Hello,

We sell desk gifts under our own brand and want a desk companion for next season: a clear cube on a small coloured base, with two white eyes that seem to float inside the cube, blink and glance about. That effect is what people pay for. The clear part should look like one empty block, and no seam, screw or opening may show from the front. Seen straight on, the face area should be at least 20 mm square, and it must read well in a lit office.

Without its lead, it should take no more than 35 mm of desk width and 42 mm of depth, stand under 45 mm high and weigh less than 60 g. It should stay up when tilted 25 degrees.

Power is 5 V over USB-C, 0.75 W on average. We supply a 1 A lead; allow for any standard moulded plug body, up to 12.35 x 6.5 mm. It joins the home Wi-Fi for updates, and we load firmware into finished units through the lead. We want no buttons.

It lives in dry rooms, and dust must not reach the face. People will press on the top (take 20 N), push the plug in with 20 N, and pull the lead just as hard while holding the cube. Some will knock it off a desk, so please consider a 75 cm fall.

We expect 20,000 a year, at a factory cost of about 12 euros with the lead. Our contractor assembles small electronics by hand and runs his own moulding presses. His tools may have one side core at most, and he has no radio laboratory.

Please tell us plainly where you fall short.

Kind regards,
Product manager, desk gifts

# The design

**What a desk asks of 60 grams**

Nothing has to move, so the problems are optical picture, glass and small loads. Three cases count: 20 N down on the cube, 20 N in or out at the plug, and a fall. The first two are forty times the unit's own weight, so they only arise when a desk or a hand holds it. A push must not end up on a thin display.

**Eyes with nothing behind them**

An upright screen behind a clear block is simple, but its dark back fills the block and spoils the empty look. A plain glass plate at 45 degrees over a flat screen hides the source, yet uncoated glass turns only about a tenth of the light forward, too little for an office.

I choose a beam-splitter cube: two cemented prisms with a 50:50 film between them. The film rises from the bottom rear edge to the top front edge, so half the light from a face-up screen leaves through the front. The picture stands upright near the rear face. The eyes are discs 7.5 mm across and 9.5 mm apart, drawn on the screen.

**How big the glass can be**

At 2.51 g/cm³, a 30 mm cube weighs 68 g and breaks the mass limit alone. A 20 mm cube can't show a 20 mm face once it has a seat. A 25 mm cube weighs 39 g and suits a 1.3 inch screen, lit over 23.4 mm square. Both are catalogue sizes, which the cost aim favours over glass cut to order.

**A base drawn round the screen**

The screen is 26.16 mm wide. Add, on each side, 0.11 mm of play, a 0.98 mm tray rim, 0.12 mm to the shell and a 1.2 mm wall, and the base comes to 31 mm. That leaves an even 3 mm ledge beside the cube.

The screen's driver ledge and ribbon need room on one side. Turned sideways, they would make the base about 36 mm wide, over the limit. They go to the rear, where 42 mm of depth is allowed and the base takes 36.5 mm.

The height is a plain sum: 4.9 mm to the board's underside, 1 for the board, 1.65 for the tray's legs, 1 for its plate, 0.3 for tape, 1.5 for the screen, 0.65 for the squeezed gasket, 1 for the seat and 2 for the sunk part of the cube. That makes 14 mm. The ribbon socket is 2 mm high and would not fit under the plate, so it stands in an open hatch in the tray, which also lets a finger reach its latch.

**Holding glass without a clip**

A frame or clip would show. The cube stands in a socket 2 mm deep on a 1 mm seat, and clear, elastic UV-curing acrylic fills the gap of 0.17 to 0.2 mm round it. The adhesive must be elastic: over 30 K, ABS and glass differ by 25 x 73e-6 x 30 = 0.05 mm. Eight small ribs, 25.1 mm across, centre the cube and crush under the largest, 25.2 mm.

The glue band that works is 1.4 mm high, between the cube's bevel and the socket's chamfer. Its section modulus is 1.4 x 4/3 x 25² = 1,170 mm³. Pulling the lead with 20 N while holding the cube acts about 9.7 mm below the band: 194 / 1,170 = 0.2 MPa, plus 20 / 140 mm² = 0.1 MPa of direct pull, against the 4 MPa I ask of the adhesive.

**Keeping a finger's push off the screen**

The cube touches neither screen nor gasket. It bears on about 39 mm² of seat, so 20 N gives 0.5 MPa. The seat hangs from the shell's top wall by a collar, and the load runs down the walls.

A fall sets the collar's thickness. A landing with 290 N puts 3 N on each of the seat's 96 mm, 1.16 mm inside the collar's middle. At half the seat's height the collar is 1 mm thick and sees 3 / 1 + 6 x 3 x 1.16 / 1² = 24 MPa. At 0.8 mm it would see 34, too near the 42 or so that ABS bears. The mould's ridge between collar and wall is 1.5 mm high, and keeps 0.7 mm of steel at its foot and 0.3 mm at its tip.

The bottom cover lies inside the shell's skirt, so no joint shows in front. Its side flanges sit 0.1 mm below shoulders in the side walls. A push can close that gap, while the screw bosses at the rear already stand on the cover. Even if the shoulders carry all of it on their 9.5 mm², that is 20 / 9.5 = 2.1 MPa. The gasket gains about 0.1 mm of squeeze. The cover passes the load to four stick-on feet.

**Plug, board and radio**

The ribbon turns down at the middle of the rear, just where a socket on top of the board would stand. The USB-C socket therefore hangs under the board. On feet that lift the rim 0.7 mm, the largest plug body just clears the desk. A shallow recess, 13 mm wide, lets it come up to the socket's mouth.

If the tray's two 1.2 mm studs stand tight in their holes in the board, the tray reaches the front wall slightly before the board does, and they carry the plug's push: 20 / 2.26 mm² = 9 MPa in shear, against about 24 for ABS. Its pull loads them alike, through the bosses.

With no radio laboratory, the contractor gets a ready-made Wi-Fi module. It goes under the board with its antenna at the front edge, far from the screws; it isn't in the model yet, and has 3.7 mm of height there, or 3.3 mm over the cover's two front tabs. A linear regulator suits a draw of 0.15 A and costs less than a switching one. The socket's data pair runs to the controller, so closed units take firmware through a lead with data wires. No cable runs inside: the ribbon is the only link, and the lead plugs in.

**Moulds and cut foam**

At 20,000 a year, shell, cover and tray are injection-moulded ABS; the tray is black to keep stray light down. Walls lean 1 degree for release. The shell has a port at the rear and two tab pockets inside the front wall, which would normally need two side movements. I line the pockets up with the gap below the port, so that one side core forms the port and its nose reaches forward to the pockets. The gasket and the screen tape are flat foam, cut on steel-rule dies. The board is 1 mm FR4.

**Building it, and getting back in**

The tray is heat-staked to the soldered board before any glass is near. Tape follows, then the screen: its ribbon is latched with the screen face down behind the tray, and the screen is turned over into its pocket. The gasket goes on top. This stack enters the shell from below. The cover hooks in at the front, swings shut and takes two 1.6 x 6 mm screws at the rear. Feet come next, and the cube is glued last. For service, the two screws free the cover and the whole stack, while the glass stays put.

**Against the brief**

- Face: met. The base hides the lowest 1.2 mm, leaving 23.4 x 22.2 mm.
- Empty block: met from the front; missed from the side, where the film's edge shows as a fine diagonal, and from above, where the screen shows.
- Clean front: met on the base; missed on the cube, where the film's edge may show as a hairline in the top front bevel.
- Lit office: to be tested. Half the light is lost through the top, where someone looking down sees the bare screen. If the eyes fade, the backlight must be brighter.
- Size: met, at 31.2 x 36.7 mm at the rim and 37.7 mm high, within 35 x 42 x 45. The plug adds 21 mm behind.
- Mass: met by estimate at 52 g, 39 of them glass, against 60.
- Tilt: met by estimate. The feet bear out to 12.9 mm and the centre of mass is about 21 mm up, which gives 32 degrees, against 25.
- Plug bodies: to be tested with a full-size, sharp-cornered one. Bodies with corners rounded by 0.6 mm or more fit into the recess; a sharp one should stop just outside it. The plug's shell is 6.65 mm long and the socket 6.2 mm deep, which keeps the body 0.45 mm behind the mouth. The wall reaches 0.21 mm behind it, and the board can slide 0.17 mm forward: 0.45 - 0.21 - 0.17 = 0.07 mm is left.
- 0.75 W: 5 V x 0.15 A on paper; to be measured. Peaks of 0.4 A suit the 1 A lead. If all of it left through the 2,300 mm² of the base's walls and top at 10 W/m²K, these would run 33 K above the room.
- Wi-Fi: to be tested, since the screen lies 4 mm above the antenna. A hired laboratory must also measure the finished unit's emissions.
- No buttons: met, there are none.
- Firmware through the lead: open until you confirm that your lead has data wires. The eyes' blinks and glances are still to be programmed.
- Dust: to be tested. The gasket has 1.08 mm of screen border to seal on.
- 20 N on top and at the plug: met by calculation in the plastic and the glue; the socket's soldered legs are to be tested. So light a unit must be held while it is plugged in.
- 75 cm fall: not met yet, since the glass may splinter at its edges and corners. For a landing on the feet with 290 N, I estimate 24 MPa in the seat's collar, against about 42 for ABS. But 290 N stops the glass's 0.29 J evenly over 1 mm. The feet stand out 0.7 mm, and a springy stop peaks at twice its mean: if they alone give, 2 x 0.29 / 0.0007 = 830 N, or 69 MPa, breaks the collar.
- One side core: met.
- 12 euros: not costed; the cube, screen, lead and moulds must be quoted before release. Catalogue optics, the linear regulator, two screws and simple tools serve it.

The model that follows doesn't settle three points. All hold up its release, since each can alter a mould or the glass:

1. Drop samples on the glass edges and corners too. If splinters come off, they can cut, and the cube needs wider bevels above the base, at some cost in clear face and in euros, since it is then glass cut to order. The drops must show how wide.
2. A question to you: may the film's edge show as a hairline in front and a diagonal from the side, and the screen from above? Any cemented cube over a screen has all three. If they may not, another way to float the eyes has to be worked out.
3. The seat's collar must be thicker, or the feet taller and softer, until the sum for a fall stays under 42 MPa; drops must then confirm it.

design.py (build123d, millimetres) builds the pieces and their assembly, and ends with product, the parts list, where each made piece names the folder of its shop programs. Its other words: bodies: what moves as one, the first standing still; joins: how the copies of a body hold; flexible: thin and springy; cables: drawn only; order: each copy with the way it comes from, and how far; show: about six seconds of the product at work; set: formed after fitting; yearly: how many are made in a year; spec: the ratings, loads, sizes and flows of such a product; turn: leaves its place by turning.

FILE: design.py
"""Desk companion cube: a beam-splitter cube stands over a face-up screen, whose two white eyes seem to float in the glass."""
import math

from build123d import *


# The cube's axis is x = y = 0. Heights count from the shell's lower rim, unless they say otherwise.

# Cube: two cemented right-angle prisms; the 50:50 film rises from the bottom rear edge to the top front edge
CUBE = 25
CUBE_BEVEL = 0.3
FILM_T = 0.05  # film and optical cement as one layer

# Shell; width, depth and corner radius hold at half its height
LEDGE = 3  # beside and before the cube
BASE_W = CUBE + 2 * LEDGE
BASE_D = 36.5
BASE_H = 14
BASE_R = 2.5
EDGE_R = 0.5
DRAFT = 1  # the walls lean in toward the top
WALL, TOP_T = 1.2, 1.5
ROOT_R = 0.3
LEAD_IN = 0.3
FRONT_Y = -BASE_W / 2
REAR_Y = FRONT_Y + BASE_D
MID_Y = (FRONT_Y + REAR_Y) / 2
CEILING_Z = BASE_H - TOP_T
SLOPE = math.tan(math.radians(DRAFT))
FLARE = SLOPE * BASE_H / 2  # the rim stands out so far beyond the sizes at half height

# The cube's socket: the glass stands on a moulded seat, whose underside presses the screen's gasket
SINK = 2
SOCKET, SOCKET_R = CUBE + 0.4, 0.4  # the gap is the cube's glue line
SEAT_T, SEAT_R = 1, 0.2  # the root radius lies clear under the cube's bevel
WINDOW, WINDOW_R = 23.6, 0.5  # through the seat, just clear of the screen's lit square
COLLAR, COLLAR_R, COLLAR_DRAFT = 27.1, 1, 12  # hangs the seat from the top wall; its slope keeps the mould's ridge stout
RIB_SPAN, RIB_PITCH = CUBE + 0.1, 16  # two ribs a side centre the cube, and crush under the largest (25.2)
RIB_R, RIB_H, RIB_DRAFT = 0.4, 1.4, 3

# Two thread-forming screws 1.6 x 6 in the rear corners
SCREW_D, SCREW_L = 1.6, 6
SCREW_HEAD_D, SCREW_HEAD_H = 3, 1.3
SCREW_POINT_D, SCREW_POINT_L = 0.3, 1.3
RECESS_W, RECESS_DEPTH = 0.4, 0.7
SCREW_X, SCREW_Y = 12.4, 17.95
SCREWS = [(-SCREW_X, SCREW_Y), (SCREW_X, SCREW_Y)]
PILOT_D = 1.25
CLEAR_D = 1.8
BOSS_D = 2 * SCREW_D
BOSS_Z = 4  # where the cover meets the bosses
BOSS_DRAFT = 0.5
BOSS_WEB_R = 0.5
HEAD_ROOM_D, HEAD_ROOM_R = 3.6, 0.25

# Cover, which lies inside the shell's skirt
COVER_T = 1.2
PLAY = 0.1
TAB_X, TAB_W, TAB_T = 3, 3, 0.9
TAB_Z = 0.7
TAB_REACH = 0.4  # into the front wall
TAB_ROOT = 1.2
REBATE, REBATE_L = 0.3, 24  # in both side walls: their shoulders pass a push on the cube to the cover, round the screen
POST_X = 12.2
POST_YS = (-12, 12.5)
POSTS = [(side * POST_X, y) for y in POST_YS for side in (-1, 1)]
POST_D, POST_BORE = 2.8, 1

# Self-adhesive feet
FOOT_D, FOOT_SOLE_D, FOOT_H = 4, 3.4, 1
FOOT_SINK = 0.3
FOOT_X = 11.2
FOOT_YS = (-11.2, 11.7)
FEET = [(side * FOOT_X, y) for y in FOOT_YS for side in (-1, 1)]
RIM_Z = FOOT_H - FOOT_SINK  # the shell's rim above the desk

# Screen: 1.3 inch IPS, 240 x 240, its lit square centred under the cube, its driver ledge to the rear
LIT = 23.4
SCREEN_W, SCREEN_D, SCREEN_T = 26.16, 29.22, 1.5
BACKLIGHT_T = 0.7
GLASS_T = (SCREEN_T - BACKLIGHT_T) / 2
SCREEN_REAR_Y = SCREEN_D - SCREEN_W / 2
DRIVER_W, DRIVER_D, DRIVER_T = 15, 0.8, 0.2

# Die-cut foam: the gasket sticks by its underside, the tape by both faces
GASKET_T, TAPE_T = 1, 0.3
SQUEEZE = 0.35  # of the gasket, under the cube's seat; it takes up the tolerances of the stack, and is drawn unsqueezed
GASKET_W, GASKET_D, GASKET_R = 27.8, 29.7, 1
GASKET_Y = (GASKET_D - GASKET_W) / 2
GASKET_HOLE = LIT + 0.6
GASKET_HOLE_R = 0.5
TAPE_W, TAPE_D, TAPE_R = 25.6, 28.6, 1  # it backs the screen out to the border that the gasket presses
TAPE_Y = SCREEN_REAR_Y - SCREEN_D / 2
TAPE_MARGIN = 0.3  # it stays back from the tray's hatch

# Tray
TRAY_T = 1
TRAY_RIM = 0.98
TRAY_REAR_Y = SCREEN_REAR_Y + PLAY  # the tray meets the shell's bosses before the glass can
POCKET_PLAY = 0.11
POCKET_R, POCKET_FLOOR_R = 0.2, 0.15
HATCH_W, HATCH_Y, HATCH_R = 14, 3.5, 1.5  # open to the rear, so that a finger reaches the ribbon socket's latch
STUD_D, STUD_HOLE_D = 1.2, 1.4  # two studs pass through the board, and are heat-staked under it
STUDS = [(-POST_X, 0), (POST_X, 0)]
STAKE_D, STAKE_H = 2.2, 0.6
STUD_PROUD = STAKE_H * (STAKE_D / STUD_D) ** 2  # as moulded
LEGS = POSTS + STUDS

# Main board
BOARD_T = 1
BOARD_Z = 4.9
BOARD_W, BOARD_R = 27.8, 1
BOARD_FRONT_Y = -14.15  # the front wall takes the plug's push, and the bosses its pull
BOARD_REAR_Y = REAR_Y - WALL - 0.2
NOTCH_R = BOSS_D / 2 + 0.2

# The stack, from the shell's top downward
CUBE_Z = BASE_H - SINK
SEAT_Z = CUBE_Z - SEAT_T
GASKET_Z = SEAT_Z + SQUEEZE - GASKET_T
SCREEN_Z = GASKET_Z - SCREEN_T
TAPE_Z = SCREEN_Z - TAPE_T
TRAY_Z = TAPE_Z - TRAY_T
BOARD_TOP_Z = BOARD_Z + BOARD_T
LEG_H = TRAY_Z - BOARD_TOP_Z

# USB Type-C receptacle under the board, and the lead's plug, to the USB Type-C specification
USB_W, USB_H, USB_L, USB_R = 8.94, 3.26, 7.35, 1.5
USB_MOUTH_W, USB_MOUTH_H, USB_DEPTH = 8.34, 2.56, 6.2
USB_TONGUE_W, USB_TONGUE_T, USB_TONGUE_L = 6.69, 0.7, 4.45
USB_MOUTH_Y = REAR_Y - 0.2
USB_Y = USB_MOUTH_Y - USB_L / 2
USB_Z = BOARD_Z - USB_H / 2
USB_LEGS = [(side * 4.32, y, slot) for y, slot in ((-3.105, 1.7), (1.075, 1.4)) for side in (-1, 1)]  # GCT USB4105: x, y and length of its slot
USB_LEG_T, USB_LEG_W, USB_LEG_L = 0.3, 0.8, 0.9
USB_SLOT_W = 0.6
USB_PEGS = [(side * 2.89, -2.605) for side in (-1, 1)]
USB_PEG_D, USB_PEG_HOLE_D = 0.5, 0.65
PORT_W, PORT_H = 9.4, 3.7
GAP_W = 13  # below the port the wall is open, for the cover's tongue
SPOT_H, SPOT_R = 7, 1.5  # round the port the wall is sunk level with the mouth, for plug bodies to 12.35 x 6.5
TONGUE_T = 1.1
PLUG_W, PLUG_H, PLUG_L = 8.25, 2.4, 6.65
PLUG_ROOM_W, PLUG_ROOM_H = 6.83, 1.3
GRIP_W, GRIP_H, GRIP_L, GRIP_R = 11, 6, 15, 2.5
RELIEF_D, RELIEF_L, RELIEF_TAPER = 4.6, 6, 4
PLUG_Y = USB_MOUTH_Y - USB_DEPTH + PLUG_L

CABLE_D = 3
CABLE_WAY = [(3, 64, 75), (15, 74, 0), (28, 66, -50), (39, 59, 0), (52, 66, 50)]

# Ribbon, 12 ways at 0.5 pitch, and its latching socket (Hirose FH12) on top of the board
RIBBON_W, RIBBON_T = 6.5, 0.15
RIBBON_BOND_W, RIBBON_BOND_L = 12, 1.2
RIBBON_TURN_Y = 17.5
STIFFENER_T, STIFFENER_L = 0.3, 4.5
FPC_W, FPC_D, FPC_H = 9.1, 5.6, 2
FPC_MOUTH_Y = 11.5
FPC_SLOT_Z, FPC_DEPTH = 0.9, 3.4
FPC_LATCH_D = 3
RIBBON_TOP_Z = SCREEN_Z + BACKLIGHT_T + GLASS_T + RIBBON_T
RIBBON_TAIL_Z = BOARD_TOP_Z + FPC_SLOT_Z

ON_FLOOR = (Align.CENTER, Align.CENTER, Align.MIN)
HANGING = (Align.CENTER, Align.CENTER, Align.MAX)


def plan(inset=0.0):
    """The base's outline at the rim, drawn in by inset."""
    grow = FLARE - inset
    with BuildSketch() as outline:
        with Locations((0, MID_Y)):
            RectangleRounded(BASE_W + 2 * grow, BASE_D + 2 * grow, BASE_R + grow)
    return outline.sketch


def rear_corners(radius, reach):
    """Both rear corners: rounded by radius about each screw, and running reach past it toward the walls."""
    with BuildSketch() as corners:
        with Locations((SCREW_X - radius, SCREW_Y - radius)):
            Rectangle(radius + reach, radius + reach, align=(Align.MIN, Align.MIN))
        fillet(corners.vertices().sort_by_distance((0, 0))[0], radius)
        mirror(about=Plane.YZ)
    return corners.sketch


def from_front(y):
    """An upright plane at y, with x and z as its axes; it extrudes toward the front."""
    return Plane.XZ.offset(-y)


def port_opening():
    """The USB port, and the gap below it through which the socket goes in."""
    with BuildSketch() as opening:
        with Locations((0, USB_Z)):
            SlotOverall(PORT_W, PORT_H)
        Rectangle(GAP_W, USB_Z, align=(Align.CENTER, Align.MIN))
    return opening.sketch


def plug_spot():
    """The outline of the shallow recess in which the plug's body stands."""
    with BuildSketch() as spot:
        Rectangle(GAP_W, USB_Z + SPOT_H / 2, align=(Align.CENTER, Align.MIN))
        fillet(spot.vertices().group_by(Axis.Y)[-1], SPOT_R)
    return spot.sketch


def tab_pockets():
    """The two pockets in the front wall that the cover's tabs hook into."""
    with BuildPart() as pockets:
        with Locations([(side * TAB_X, FRONT_Y - FLARE + WALL - TAB_REACH - PLAY, TAB_Z) for side in (-1, 1)]):
            Box(TAB_W + 4 * PLAY, WALL, TAB_T + 2 * PLAY, align=(Align.CENTER, Align.MIN, Align.MIN))
    return pockets.part


def rebate_plan(inset=0.0):
    """The outline from one side wall's rebate to the other's, drawn in by inset."""
    with BuildSketch() as outline:
        Rectangle(BASE_W + 2 * (FLARE - WALL + REBATE - inset), REBATE_L - 4 * inset)
    return outline.sketch


def shell_room():
    """The room inside the shell, round its two screw bosses and the collar of the cube's socket."""
    with BuildPart() as room:
        extrude(plan(WALL), CEILING_Z, taper=DRAFT)
        for corner in rear_corners(BOSS_D / 2, BOSS_D).faces():
            extrude(Pos(0, 0, CEILING_Z) * corner, CEILING_Z - BOSS_Z, dir=(0, 0, -1), taper=BOSS_DRAFT, mode=Mode.SUBTRACT)
        # Round where the bosses meet the walls, then all round the ceiling
        flanks = room.edges().filter_by(lambda e: math.isclose(e.center().Z, (BOSS_Z + CEILING_Z) / 2, abs_tol=PLAY))
        fillet([*flanks.group_by(Axis.X)[0], *flanks.group_by(Axis.X)[-1], *flanks.group_by(Axis.Y)[-1]], BOSS_WEB_R)
        fillet(room.edges().group_by(Axis.Z)[-1], ROOT_R)
        with BuildSketch(Plane.XY.offset(SEAT_Z)):
            RectangleRounded(COLLAR, COLLAR, COLLAR_R)
        extrude(amount=CEILING_Z - SEAT_Z, taper=-COLLAR_DRAFT, mode=Mode.SUBTRACT)
        # Lead-in at the mouth, for the tray and the cover
        extrude(plan(WALL - LEAD_IN), 2 * LEAD_IN, taper=45)
        extrude(rebate_plan(), COVER_T + PLAY, taper=DRAFT)
        with Locations([(x, y, BOSS_Z) for x, y in SCREWS]):
            Cylinder(PILOT_D / 2, CEILING_Z - BOSS_Z, align=ON_FLOOR)
            Cone(CLEAR_D / 2, PILOT_D / 2, LEAD_IN, align=ON_FLOOR)
    return room.part


def make_shell():
    with BuildPart() as shell:
        extrude(plan(), BASE_H, taper=DRAFT)
        fillet(shell.edges().group_by(Axis.Z)[-1], EDGE_R)
        add(shell_room(), mode=Mode.SUBTRACT)
        # Socket for the cube, with its centring ribs and the window in its seat
        with BuildSketch(Plane.XY.offset(BASE_H)):
            RectangleRounded(SOCKET, SOCKET, SOCKET_R)
        extrude(amount=-SINK, taper=DRAFT, mode=Mode.SUBTRACT)
        chamfer(shell.faces().sort_by(Axis.Z)[-1].inner_wires()[0].edges(), LEAD_IN)
        fillet(shell.edges().filter_by_position(Axis.Z, CUBE_Z - PLAY, CUBE_Z + PLAY), SEAT_R)
        with BuildSketch(Plane.XY.offset(CUBE_Z)):
            with PolarLocations(RIB_SPAN / 2 + RIB_R, 4), GridLocations(0, RIB_PITCH, 1, 2):
                Circle(RIB_R)
        extrude(amount=RIB_H, taper=RIB_DRAFT)
        with BuildSketch(Plane.XY.offset(CUBE_Z)):
            RectangleRounded(WINDOW, WINDOW, WINDOW_R)
        extrude(amount=-SEAT_T, taper=DRAFT, mode=Mode.SUBTRACT)
        # USB port and tab pockets
        extrude(from_front(REAR_Y + WALL) * port_opening(), 3 * WALL, dir=(0, -1, 0), mode=Mode.SUBTRACT)
        extrude(from_front(USB_MOUTH_Y) * plug_spot(), WALL, dir=(0, 1, 0), mode=Mode.SUBTRACT)
        add(tab_pockets(), mode=Mode.SUBTRACT)
    return shell.part


def head_rooms():
    """The recesses for the screw heads, open to the cover's rear corners."""
    with BuildPart() as rooms:
        for corner in rear_corners(HEAD_ROOM_D / 2, 2 * BOSS_D).faces():
            extrude(corner, BOSS_Z - COVER_T, dir=(0, 0, 1), taper=DRAFT)
        fillet(rooms.edges().group_by(Axis.Z)[-1], HEAD_ROOM_R)
    return rooms.part


def make_cover():
    with BuildPart() as cover:
        # Plate, still oversize, with a raised seat for each screw
        Box(2 * BASE_W, 2 * BASE_D, COVER_T, align=ON_FLOOR)
        for corner in rear_corners(HEAD_ROOM_D / 2 + WALL, 2 * BOSS_D).faces():
            extrude(corner, BOSS_Z, dir=(0, 0, 1), taper=DRAFT)
        # Posts under the board, in line with the tray's legs
        with BuildSketch(Plane.XY.offset(COVER_T)):
            with Locations(POSTS):
                Circle(POST_D / 2)
        extrude(amount=BOARD_Z - COVER_T, taper=DRAFT)
        floor = cover.faces().filter_by(Plane.XY).group_by(Axis.Z)[1][0]
        fillet([edge for root in floor.inner_wires() for edge in root.edges()], ROOT_R)
        with Locations([(x, y, BOARD_Z) for x, y in POSTS]):
            Hole(POST_BORE / 2, BOARD_Z - COVER_T)
        # Trimmed to the inside of the shell's skirt
        extrude(plan(WALL + PLAY), BOARD_Z + PLAY, taper=DRAFT, mode=Mode.INTERSECT)
        # Flanges that lie in the side walls' rebates
        extrude(rebate_plan(PLAY), COVER_T, taper=DRAFT)
        add(head_rooms(), mode=Mode.SUBTRACT)
        with Locations([(x, y, BOSS_Z) for x, y in SCREWS]):
            Hole(CLEAR_D / 2, COVER_T)
        # Tongue that closes the wall below the USB socket
        with BuildSketch(from_front(USB_MOUTH_Y)):
            Trapezoid(GAP_W - 2 * PLAY, USB_Z - PLAY, 90 - DRAFT, align=(Align.CENTER, Align.MIN))
            with Locations((0, USB_Z)):
                SlotOverall(PORT_W, PORT_H, mode=Mode.SUBTRACT)
        extrude(amount=TONGUE_T)
        # Front tabs
        with Locations([(side * TAB_X, FRONT_Y - FLARE + WALL - TAB_REACH, TAB_Z) for side in (-1, 1)]):
            Box(TAB_W, TAB_REACH + TAB_ROOT, TAB_T, align=(Align.CENTER, Align.MIN, Align.MIN))
        chamfer(cover.edges().filter_by(Axis.X).group_by(Axis.Y)[0].group_by(Axis.Z)[-1], LEAD_IN)
        # Pockets for the feet
        with Locations(FEET):
            Cylinder(FOOT_D / 2 + PLAY, FOOT_SINK, align=ON_FLOOR, mode=Mode.SUBTRACT)
    return cover.part


def hatch(margin=0.0):
    """The opening over the ribbon socket, grown by margin."""
    with BuildSketch() as opening:
        with Locations((0, HATCH_Y - margin)):
            RectangleRounded(HATCH_W + 2 * margin, SCREEN_D, HATCH_R, align=(Align.CENTER, Align.MIN))
    return opening.sketch


def make_tray(staked=True):
    """Origin on the plate's underside. The rim is level with the screen's face, and open at the rear for the ribbon."""
    half = SCREEN_W / 2 + POCKET_PLAY
    with BuildPart() as tray:
        with BuildSketch():
            with Locations((0, TRAY_REAR_Y)):
                Rectangle(2 * (half + TRAY_RIM), TRAY_REAR_Y + half + TRAY_RIM, align=(Align.CENTER, Align.MAX))
            fillet(vertices().group_by(Axis.Y)[-1], BOSS_WEB_R)
            fillet(vertices().group_by(Axis.Y)[0], TRAY_RIM + POCKET_R)
        extrude(amount=GASKET_Z - TRAY_Z, taper=DRAFT)
        # Pocket for the screen
        with BuildSketch(Plane.XY.offset(TRAY_T)):
            with Locations((0, -half)):
                RectangleRounded(2 * half, 2 * SCREEN_D, POCKET_R, align=(Align.CENTER, Align.MIN))
        extrude(amount=TAPE_T + SCREEN_T, mode=Mode.SUBTRACT)
        seat = tray.faces().filter_by(Plane.XY).sort_by(Axis.Z)[1]
        fillet(seat.edges().sort_by(Axis.Y)[:-1], POCKET_FLOOR_R)
        chamfer(tray.edges().group_by(Axis.Z)[-1].filter_by(lambda e: abs(e.center().X) < half + PLAY and e.center().Y > -half - PLAY), LEAD_IN)
        # Legs, cored from above
        with BuildSketch():
            with Locations(LEGS):
                Circle(POST_D / 2)
        extrude(amount=-LEG_H, taper=DRAFT)
        underside = tray.faces().filter_by(Plane.XY).group_by(Axis.Z)[1][0]
        fillet([edge for root in underside.inner_wires() for edge in root.edges()], ROOT_R)
        with Locations([(x, y, TRAY_T) for x, y in LEGS]):
            Hole(POST_BORE / 2, LEG_H)
        extrude(hatch(), TRAY_T, taper=-DRAFT, mode=Mode.SUBTRACT)
        # Studs on the middle legs: moulded long with a lead-in, then melted down to a head
        with Locations([(x, y, -LEG_H) for x, y in STUDS]):
            Cylinder(STUD_D / 2, BOARD_T + (STAKE_H if staked else STUD_PROUD), align=HANGING)
            if staked:
                with Locations((0, 0, -BOARD_T)):
                    Cylinder(STAKE_D / 2, STAKE_H, align=HANGING)
        ends = tray.edges().group_by(Axis.Z)[0]
        if staked:
            fillet(ends, ROOT_R)
        else:
            chamfer(ends, LEAD_IN)
    return tray.part


def make_gasket():
    with BuildPart() as gasket:
        with BuildSketch():
            with Locations((0, GASKET_Y)):
                RectangleRounded(GASKET_W, GASKET_D, GASKET_R)
            RectangleRounded(GASKET_HOLE, GASKET_HOLE, GASKET_HOLE_R, mode=Mode.SUBTRACT)
        extrude(amount=GASKET_T)
    return gasket.part


def make_screen_tape():
    with BuildPart() as tape:
        with BuildSketch():
            with Locations((0, TAPE_Y)):
                RectangleRounded(TAPE_W, TAPE_D, TAPE_R)
            add(hatch(TAPE_MARGIN), mode=Mode.SUBTRACT)
            fillet(vertices().group_by(Axis.Y)[-1].sort_by(Axis.X)[1:3], TAPE_R)
        extrude(amount=TAPE_T)
    return tape.part


def board_outline():
    """The board's edge, notched round the shell's bosses."""
    with BuildSketch() as outline:
        with Locations((0, BOARD_FRONT_Y)):
            Rectangle(BOARD_W, BOARD_REAR_Y - BOARD_FRONT_Y, align=(Align.CENTER, Align.MIN))
        add(rear_corners(NOTCH_R, BOSS_D), mode=Mode.SUBTRACT)
        fillet(outline.vertices().filter_by(lambda v: abs(v.X) > BOARD_W / 2 - PLAY or v.Y > BOARD_REAR_Y - PLAY), BOARD_R)
    return outline.sketch


def make_main_board():
    with BuildPart() as board:
        with BuildSketch():
            add(board_outline())
            with Locations(STUDS):
                Circle(STUD_HOLE_D / 2, mode=Mode.SUBTRACT)
            for x, y, slot in USB_LEGS:
                with Locations((x, USB_Y + y)):
                    SlotOverall(slot, USB_SLOT_W, rotation=90, mode=Mode.SUBTRACT)
            with Locations([(x, USB_Y + y) for x, y in USB_PEGS]):
                Circle(USB_PEG_HOLE_D / 2, mode=Mode.SUBTRACT)
        extrude(amount=BOARD_T)
    return board.part


def cube_slice(low, high):
    """What lies of the bevelled cube between two distances from its diagonal; origin under the cube's middle."""
    diagonal = Plane(origin=(0, 0, CUBE / 2), x_dir=(1, 0, 0), z_dir=(0, 1, 1))
    with BuildPart() as glass:
        Box(CUBE, CUBE, CUBE, align=ON_FLOOR)
        chamfer(glass.edges(), CUBE_BEVEL)
        with BuildSketch(diagonal.offset(low)):
            Rectangle(2 * CUBE, 2 * CUBE)
        extrude(amount=high - low, mode=Mode.INTERSECT)
    return glass.part


def make_lower_prism():
    return cube_slice(-CUBE, -FILM_T / 2)


def make_splitter_film():
    return cube_slice(-FILM_T / 2, FILM_T / 2)


def make_upper_prism():
    return cube_slice(FILM_T / 2, CUBE)


def make_screen_backlight():
    """The three parts of the screen share one origin, under the middle of the lit square."""
    with BuildPart() as backlight:
        with Locations((0, SCREEN_REAR_Y)):
            Box(SCREEN_W, SCREEN_D, BACKLIGHT_T, align=(Align.CENTER, Align.MAX, Align.MIN))
    return backlight.part


def make_screen_panel():
    with BuildPart() as panel:
        with Locations((0, SCREEN_REAR_Y, BACKLIGHT_T)):
            Box(SCREEN_W, SCREEN_D, GLASS_T, align=(Align.CENTER, Align.MAX, Align.MIN))
        with Locations((0, 0, BACKLIGHT_T + GLASS_T)):
            Box(SCREEN_W, SCREEN_W, GLASS_T, align=ON_FLOOR)
            with Locations((0, SCREEN_W / 2 + DRIVER_D)):
                Box(DRIVER_W, DRIVER_D, DRIVER_T, align=ON_FLOOR)
    return panel.part


def make_screen_ribbon():
    """Bonded to the driver ledge, it turns down behind the screen and runs forward into its socket."""
    upper, lower = RIBBON_TOP_Z - SCREEN_Z, RIBBON_TAIL_Z - SCREEN_Z
    tip = FPC_MOUTH_Y - FPC_DEPTH
    with BuildPart() as ribbon:
        with BuildSketch(Plane.YZ):
            with Locations((RIBBON_TURN_Y, (upper + lower) / 2)):
                Circle((upper - lower) / 2)
                Circle((upper - lower) / 2 - RIBBON_T, mode=Mode.SUBTRACT)
                Rectangle(SCREEN_D, SCREEN_D, align=(Align.MAX, Align.CENTER), mode=Mode.SUBTRACT)
            with Locations((RIBBON_TURN_Y, upper)):
                Rectangle(RIBBON_TURN_Y - SCREEN_REAR_Y, RIBBON_T, align=(Align.MAX, Align.MAX))
            with Locations((tip, lower)):
                Rectangle(RIBBON_TURN_Y - tip, RIBBON_T, align=(Align.MIN, Align.MIN))
                Rectangle(STIFFENER_L, STIFFENER_T, align=(Align.MIN, Align.MIN))
        extrude(amount=RIBBON_W / 2, both=True)
        with Locations((0, SCREEN_REAR_Y, upper)):
            Box(RIBBON_BOND_W, RIBBON_BOND_L, RIBBON_T, align=(Align.CENTER, Align.MAX, Align.MAX))
    return ribbon.part


def make_ribbon_socket():
    """Origin on the board, under the mouth; the latch is shut."""
    with BuildPart() as socket:
        Box(FPC_W, FPC_D, FPC_H, align=(Align.CENTER, Align.MAX, Align.MIN))
        chamfer(socket.edges().filter_by(Axis.X).group_by(Axis.Y)[-1].sort_by(Axis.Z)[-1], LEAD_IN)
        with Locations((0, 0, FPC_SLOT_Z)):
            Box(RIBBON_W + PLAY, FPC_DEPTH, STIFFENER_T, align=(Align.CENTER, Align.MAX, Align.MIN), mode=Mode.SUBTRACT)
        with Locations((0, -FPC_LATCH_D, FPC_H)):
            Box(FPC_W, LEAD_IN, LEAD_IN, align=HANGING, mode=Mode.SUBTRACT)
    return socket.part


def make_usb_socket():
    """Origin in the middle of the shell; the mouth faces +y and the legs point up into the board."""
    with BuildPart() as socket:
        with BuildSketch(from_front(USB_L / 2)):
            RectangleRounded(USB_W, USB_H, USB_R)
        extrude(amount=USB_L)
        with Locations([(x, y, 0) for x, y, _ in USB_LEGS]):
            Box(USB_LEG_T, USB_LEG_W, USB_H / 2 + USB_LEG_L, align=ON_FLOOR)
        with Locations(USB_PEGS):
            Cylinder(USB_PEG_D / 2, USB_H / 2 + USB_LEG_L, align=ON_FLOOR)
        with BuildSketch(from_front(USB_L / 2)):
            SlotOverall(USB_MOUTH_W, USB_MOUTH_H)
        extrude(amount=USB_DEPTH, mode=Mode.SUBTRACT)
        with Locations((0, USB_L / 2 - USB_DEPTH, 0)):
            Box(USB_TONGUE_W, USB_TONGUE_L, USB_TONGUE_T, align=(Align.CENTER, Align.MIN, Align.CENTER))
    return socket.part


def make_plug_shell():
    """Both parts of the plug have their origin where the shell leaves the grip."""
    with BuildPart() as shell:
        with BuildSketch(from_front(0)):
            SlotOverall(PLUG_W, PLUG_H)
        extrude(amount=PLUG_L)
        chamfer(shell.edges().group_by(Axis.Y)[0], LEAD_IN)
        with Locations((0, -PLUG_L, 0)):
            Box(PLUG_ROOM_W, USB_TONGUE_L + PLAY, PLUG_ROOM_H, align=(Align.CENTER, Align.MIN, Align.CENTER), mode=Mode.SUBTRACT)
    return shell.part


def make_plug_grip():
    with BuildPart() as grip:
        with BuildSketch(from_front(0)):
            RectangleRounded(GRIP_W, GRIP_H, GRIP_R)
        extrude(amount=-GRIP_L)
        fillet(grip.edges().group_by(Axis.Y)[-1], EDGE_R)
        with BuildSketch(from_front(GRIP_L)):
            Circle(RELIEF_D / 2)
        extrude(amount=-RELIEF_L, taper=RELIEF_TAPER)
    return grip.part


def make_screw():
    with BuildPart() as screw:
        Cylinder(SCREW_HEAD_D / 2, SCREW_HEAD_H, align=ON_FLOOR)
        fillet(screw.edges().group_by(Axis.Z)[-1], EDGE_R)
        Cylinder(SCREW_D / 2, SCREW_L - SCREW_POINT_L, align=HANGING)
        with Locations((0, 0, -SCREW_L)):
            Cone(SCREW_POINT_D / 2, SCREW_D / 2, SCREW_POINT_L, align=ON_FLOOR)
        # Cross recess
        with Locations((0, 0, SCREW_HEAD_H)):
            for angle in (0, 90):
                Box(SCREW_D, RECESS_W, RECESS_DEPTH, rotation=(0, 0, angle), align=HANGING, mode=Mode.SUBTRACT)
    return screw.part


def make_foot():
    with BuildPart() as foot:
        Cone(FOOT_SOLE_D / 2, FOOT_D / 2, FOOT_H, align=HANGING)
    return foot.part


def at(z, x=0.0, y=0.0, turn=(0, 0, 0)):
    """A place at height z above the shell's rim."""
    return Location((x, y, RIM_Z + z), turn)


if __name__ == "__main__":
    screw, foot = make_screw(), make_foot()
    assembly = Compound(children=[
        at(0) * make_shell(),  # Shell-1
        at(0) * make_cover(),  # Bottom cover-1
        at(BOARD_Z) * make_main_board(),  # Main board-1
        at(USB_Z, y=USB_Y) * make_usb_socket(),  # USB socket-1
        at(BOARD_TOP_Z, y=FPC_MOUTH_Y) * make_ribbon_socket(),  # Ribbon socket-1
        at(TRAY_Z) * make_tray(),  # Screen tray-1
        at(TAPE_Z) * make_screen_tape(),  # Screen tape-1
        at(SCREEN_Z) * make_screen_backlight(),  # Screen backlight-1
        at(SCREEN_Z) * make_screen_panel(),  # Screen panel-1
        at(SCREEN_Z) * make_screen_ribbon(),  # Screen ribbon-1
        at(GASKET_Z) * make_gasket(),  # Light gasket-1
        at(CUBE_Z) * make_lower_prism(),  # Lower prism-1
        at(CUBE_Z) * make_splitter_film(),  # Splitter film-1
        at(CUBE_Z) * make_upper_prism(),  # Upper prism-1
        *[at(BOSS_Z - COVER_T, x, y, (180, 0, 0)) * screw for x, y in SCREWS],  # Cover screw
        *[at(FOOT_SINK, x, y) * foot for x, y in FEET],  # Foot
        at(USB_Z, y=PLUG_Y) * make_plug_shell(),  # USB plug shell-1
        at(USB_Z, y=PLUG_Y) * make_plug_grip(),  # USB plug grip-1
    ])

GREEN, PALE = "#1d5c3a plastic", "white plastic"
SPLITTER = "non-polarising beam-splitter cube 25 mm, 50:50, N-BK7"
SCREEN = "1.3 inch IPS LCD display 240 x 240, ST7789, LED backlight, 12-way ribbon, 3.3 V 0.15 W"
LEAD = "USB-C lead 5 V 1 A with moulded plug"
UP, DOWN, BACK = [0, 0, 1], [0, 0, -1], [0, 1, 0]

product = {
    "name": "Desk companion cube with eyes",
    "yearly": 20000,
    "pieces": {
        "Shell": {"folder": "shell", "material": "ABS", "finish": GREEN},
        "Bottom cover": {"folder": "bottom_cover", "material": "ABS", "finish": GREEN},
        "Screen tray": {"folder": "screen_tray", "material": "ABS", "finish": "black plastic", "set": True},
        "Main board": {"folder": "main_board", "material": "FR4", "finish": "green plastic"},
        "Light gasket": {"folder": "light_gasket", "material": "foam", "finish": "black rubber"},
        "Screen tape": {"folder": "screen_tape", "material": "foam", "finish": "grey rubber"},
        "Lower prism": {"bought": SPLITTER, "material": "glass", "finish": "clear", "grams": 19.5},
        "Splitter film": {"bought": SPLITTER, "material": "glass", "finish": "clear", "grams": 0.1},  # a dielectric coat and optical cement
        "Upper prism": {"bought": SPLITTER, "material": "glass", "finish": "clear", "grams": 19.5},
        "Screen panel": {"bought": SCREEN, "material": "glass", "finish": "black plastic", "grams": 1.4},  # its dark polariser
        "Screen backlight": {"bought": SCREEN, "material": "PC", "finish": "white plastic", "grams": 0.9},
        "Screen ribbon": {"bought": SCREEN, "material": "polyimide", "finish": "#c8801e plastic", "grams": 0.1, "flexible": True},
        "Ribbon socket": {"bought": "FPC connector Hirose FH12-12S-0.5SH, 12 ways, latching", "finish": "#d9cfb4 plastic", "grams": 0.2},
        "USB socket": {"bought": "USB-C receptacle GCT USB4105, 16 pins, USB 2.0, 5 A", "finish": "stainless steel", "grams": 0.6},
        "USB plug shell": {"bought": LEAD, "finish": "stainless steel", "grams": 0.5},
        "USB plug grip": {"bought": LEAD, "finish": PALE, "grams": 1.5},
        "Cover screw": {"bought": f"TAPPING {SCREW_D}x{SCREW_L}"},
        "Foot": {"bought": f"FOOT {FOOT_D}x{FOOT_H}"},
    },
    "bodies": {"base": ["Shell-1"]},
    # The ribbon socket's latch holds the ribbon, and the USB socket's springs the plug: no join names these
    "joins": [
        ["USB socket-1", "Main board-1", "solder"],
        ["Ribbon socket-1", "Main board-1", "solder"],
        ["Screen tray-1", "Main board-1", "stake"],
        ["Screen tape-1", "Screen tray-1", "glue"],
        ["Screen backlight-1", "Screen tape-1", "glue"],
        ["Light gasket-1", "Screen panel-1", "glue"],
        ["Light gasket-1", "Screen tray-1", "glue"],
        # The seat takes every push; clear, elastic UV-curing acrylic for glass on ABS (4 MPa or more) fills the gap round the cube and keeps it in
        ["Lower prism-1", "Shell-1", "glue"],
        ["Upper prism-1", "Shell-1", "glue"],
        *[[f"Foot-{k}", "Bottom cover-1", "glue"] for k in range(1, len(FEET) + 1)],
    ],
    # VBUS: 5 V from a USB charger, by the lead and J1, past the suppressor D1 and the 0.75 A fuse F1; 0.15 A mean, 0.4 A while sending.
    # +3V3: from the 0.6 A regulator U2, for the Wi-Fi controller U1, and by J2 and the ribbon for the screen's driver (6 mA).
    # Backlight: +3V3 by the ribbon, 35 mA, returned through R7 and dimmed by Q1.
    # Firmware: J1's data pair reaches U1's own USB port past the static guard U3, so the closed unit is flashed and reset through its lead.
    # There is no motor, sensor or stop button: pulling the plug turns it off.
    "cables": [{"d": CABLE_D, "finish": PALE, "through": [
        ["base", [0, PLUG_Y + GRIP_L + RELIEF_L, RIM_Z + USB_Z], BACK],
        *[["base", [x, y, CABLE_D / 2], [math.cos(math.radians(heading)), math.sin(math.radians(heading)), 0]] for x, y, heading in CABLE_WAY]]}],
    "order": [
        {"put": ["Shell-1"]},  # it lies on its top until the feet are on
        {"group": "stack", "steps": [
            {"put": ["Main board-1"]},
            {"put": ["Ribbon socket-1"], "from": UP, "travel": 10},
            {"put": ["USB socket-1"], "from": DOWN, "travel": 10},
            {"put": ["Screen tray-1"], "from": UP, "travel": 10},  # staked before any glass is on it
            {"put": ["Screen tape-1"], "from": UP, "travel": 10},
            # The screen comes face down from behind, its tail level into the socket; the latch is shut through the hatch, and the screen is turned over onto the tape
            {"put": ["Screen backlight-1", "Screen panel-1", "Screen ribbon-1"], "path": [[0, 12, 0]],
             "turn": {"at": [0, RIBBON_TURN_Y, RIM_Z + (RIBBON_TOP_Z + RIBBON_TAIL_Z) / 2], "axis": [1, 0, 0], "angle": -180}},
            {"put": ["Light gasket-1"], "from": UP, "travel": 10}]},
        {"put": ["@stack"], "from": DOWN, "travel": 20},  # one piece now, carried by a suction cup on the radio module's can
        # The cover hooks in at the front and swings shut, squeezing the gasket
        {"put": ["Bottom cover-1"], "turn": {"at": [0, FRONT_Y - FLARE + WALL, RIM_Z + TAB_Z], "axis": [1, 0, 0], "angle": -8},
         "path": [[0, 0.7, -0.1], [0, 0, -12]]},
        {"put": ["Cover screw-1", "Cover screw-2"], "from": DOWN, "travel": 12},
        {"put": [f"Foot-{k}" for k in range(1, len(FEET) + 1)], "from": DOWN, "travel": 6},
        {"put": ["Lower prism-1", "Splitter film-1", "Upper prism-1"], "from": UP, "travel": 15},
        {"put": ["USB plug shell-1", "USB plug grip-1"], "from": BACK, "travel": 15},
    ],
    # Nothing moves. The eyes are two discs of light, 7.5 across and 9.5 apart, which the film turns to the front at about 160 cd/m2.
    "show": [{"light": False, "seconds": 0.5}, {"light": True, "seconds": 2}, {"light": False, "seconds": 0.15},
             {"light": True, "seconds": 2}, {"light": False, "seconds": 0.15}, {"light": True, "seconds": 1.2}],
    "spec": {"grams": 52, "size": [31, None, 38], "volts": 5, "watts": 0.75,
             "loads": [{"on": "Upper prism-1", "newtons": 20, "way": DOWN}, {"on": "USB socket-1", "newtons": 20, "way": [0, -1, 0]}]},
}
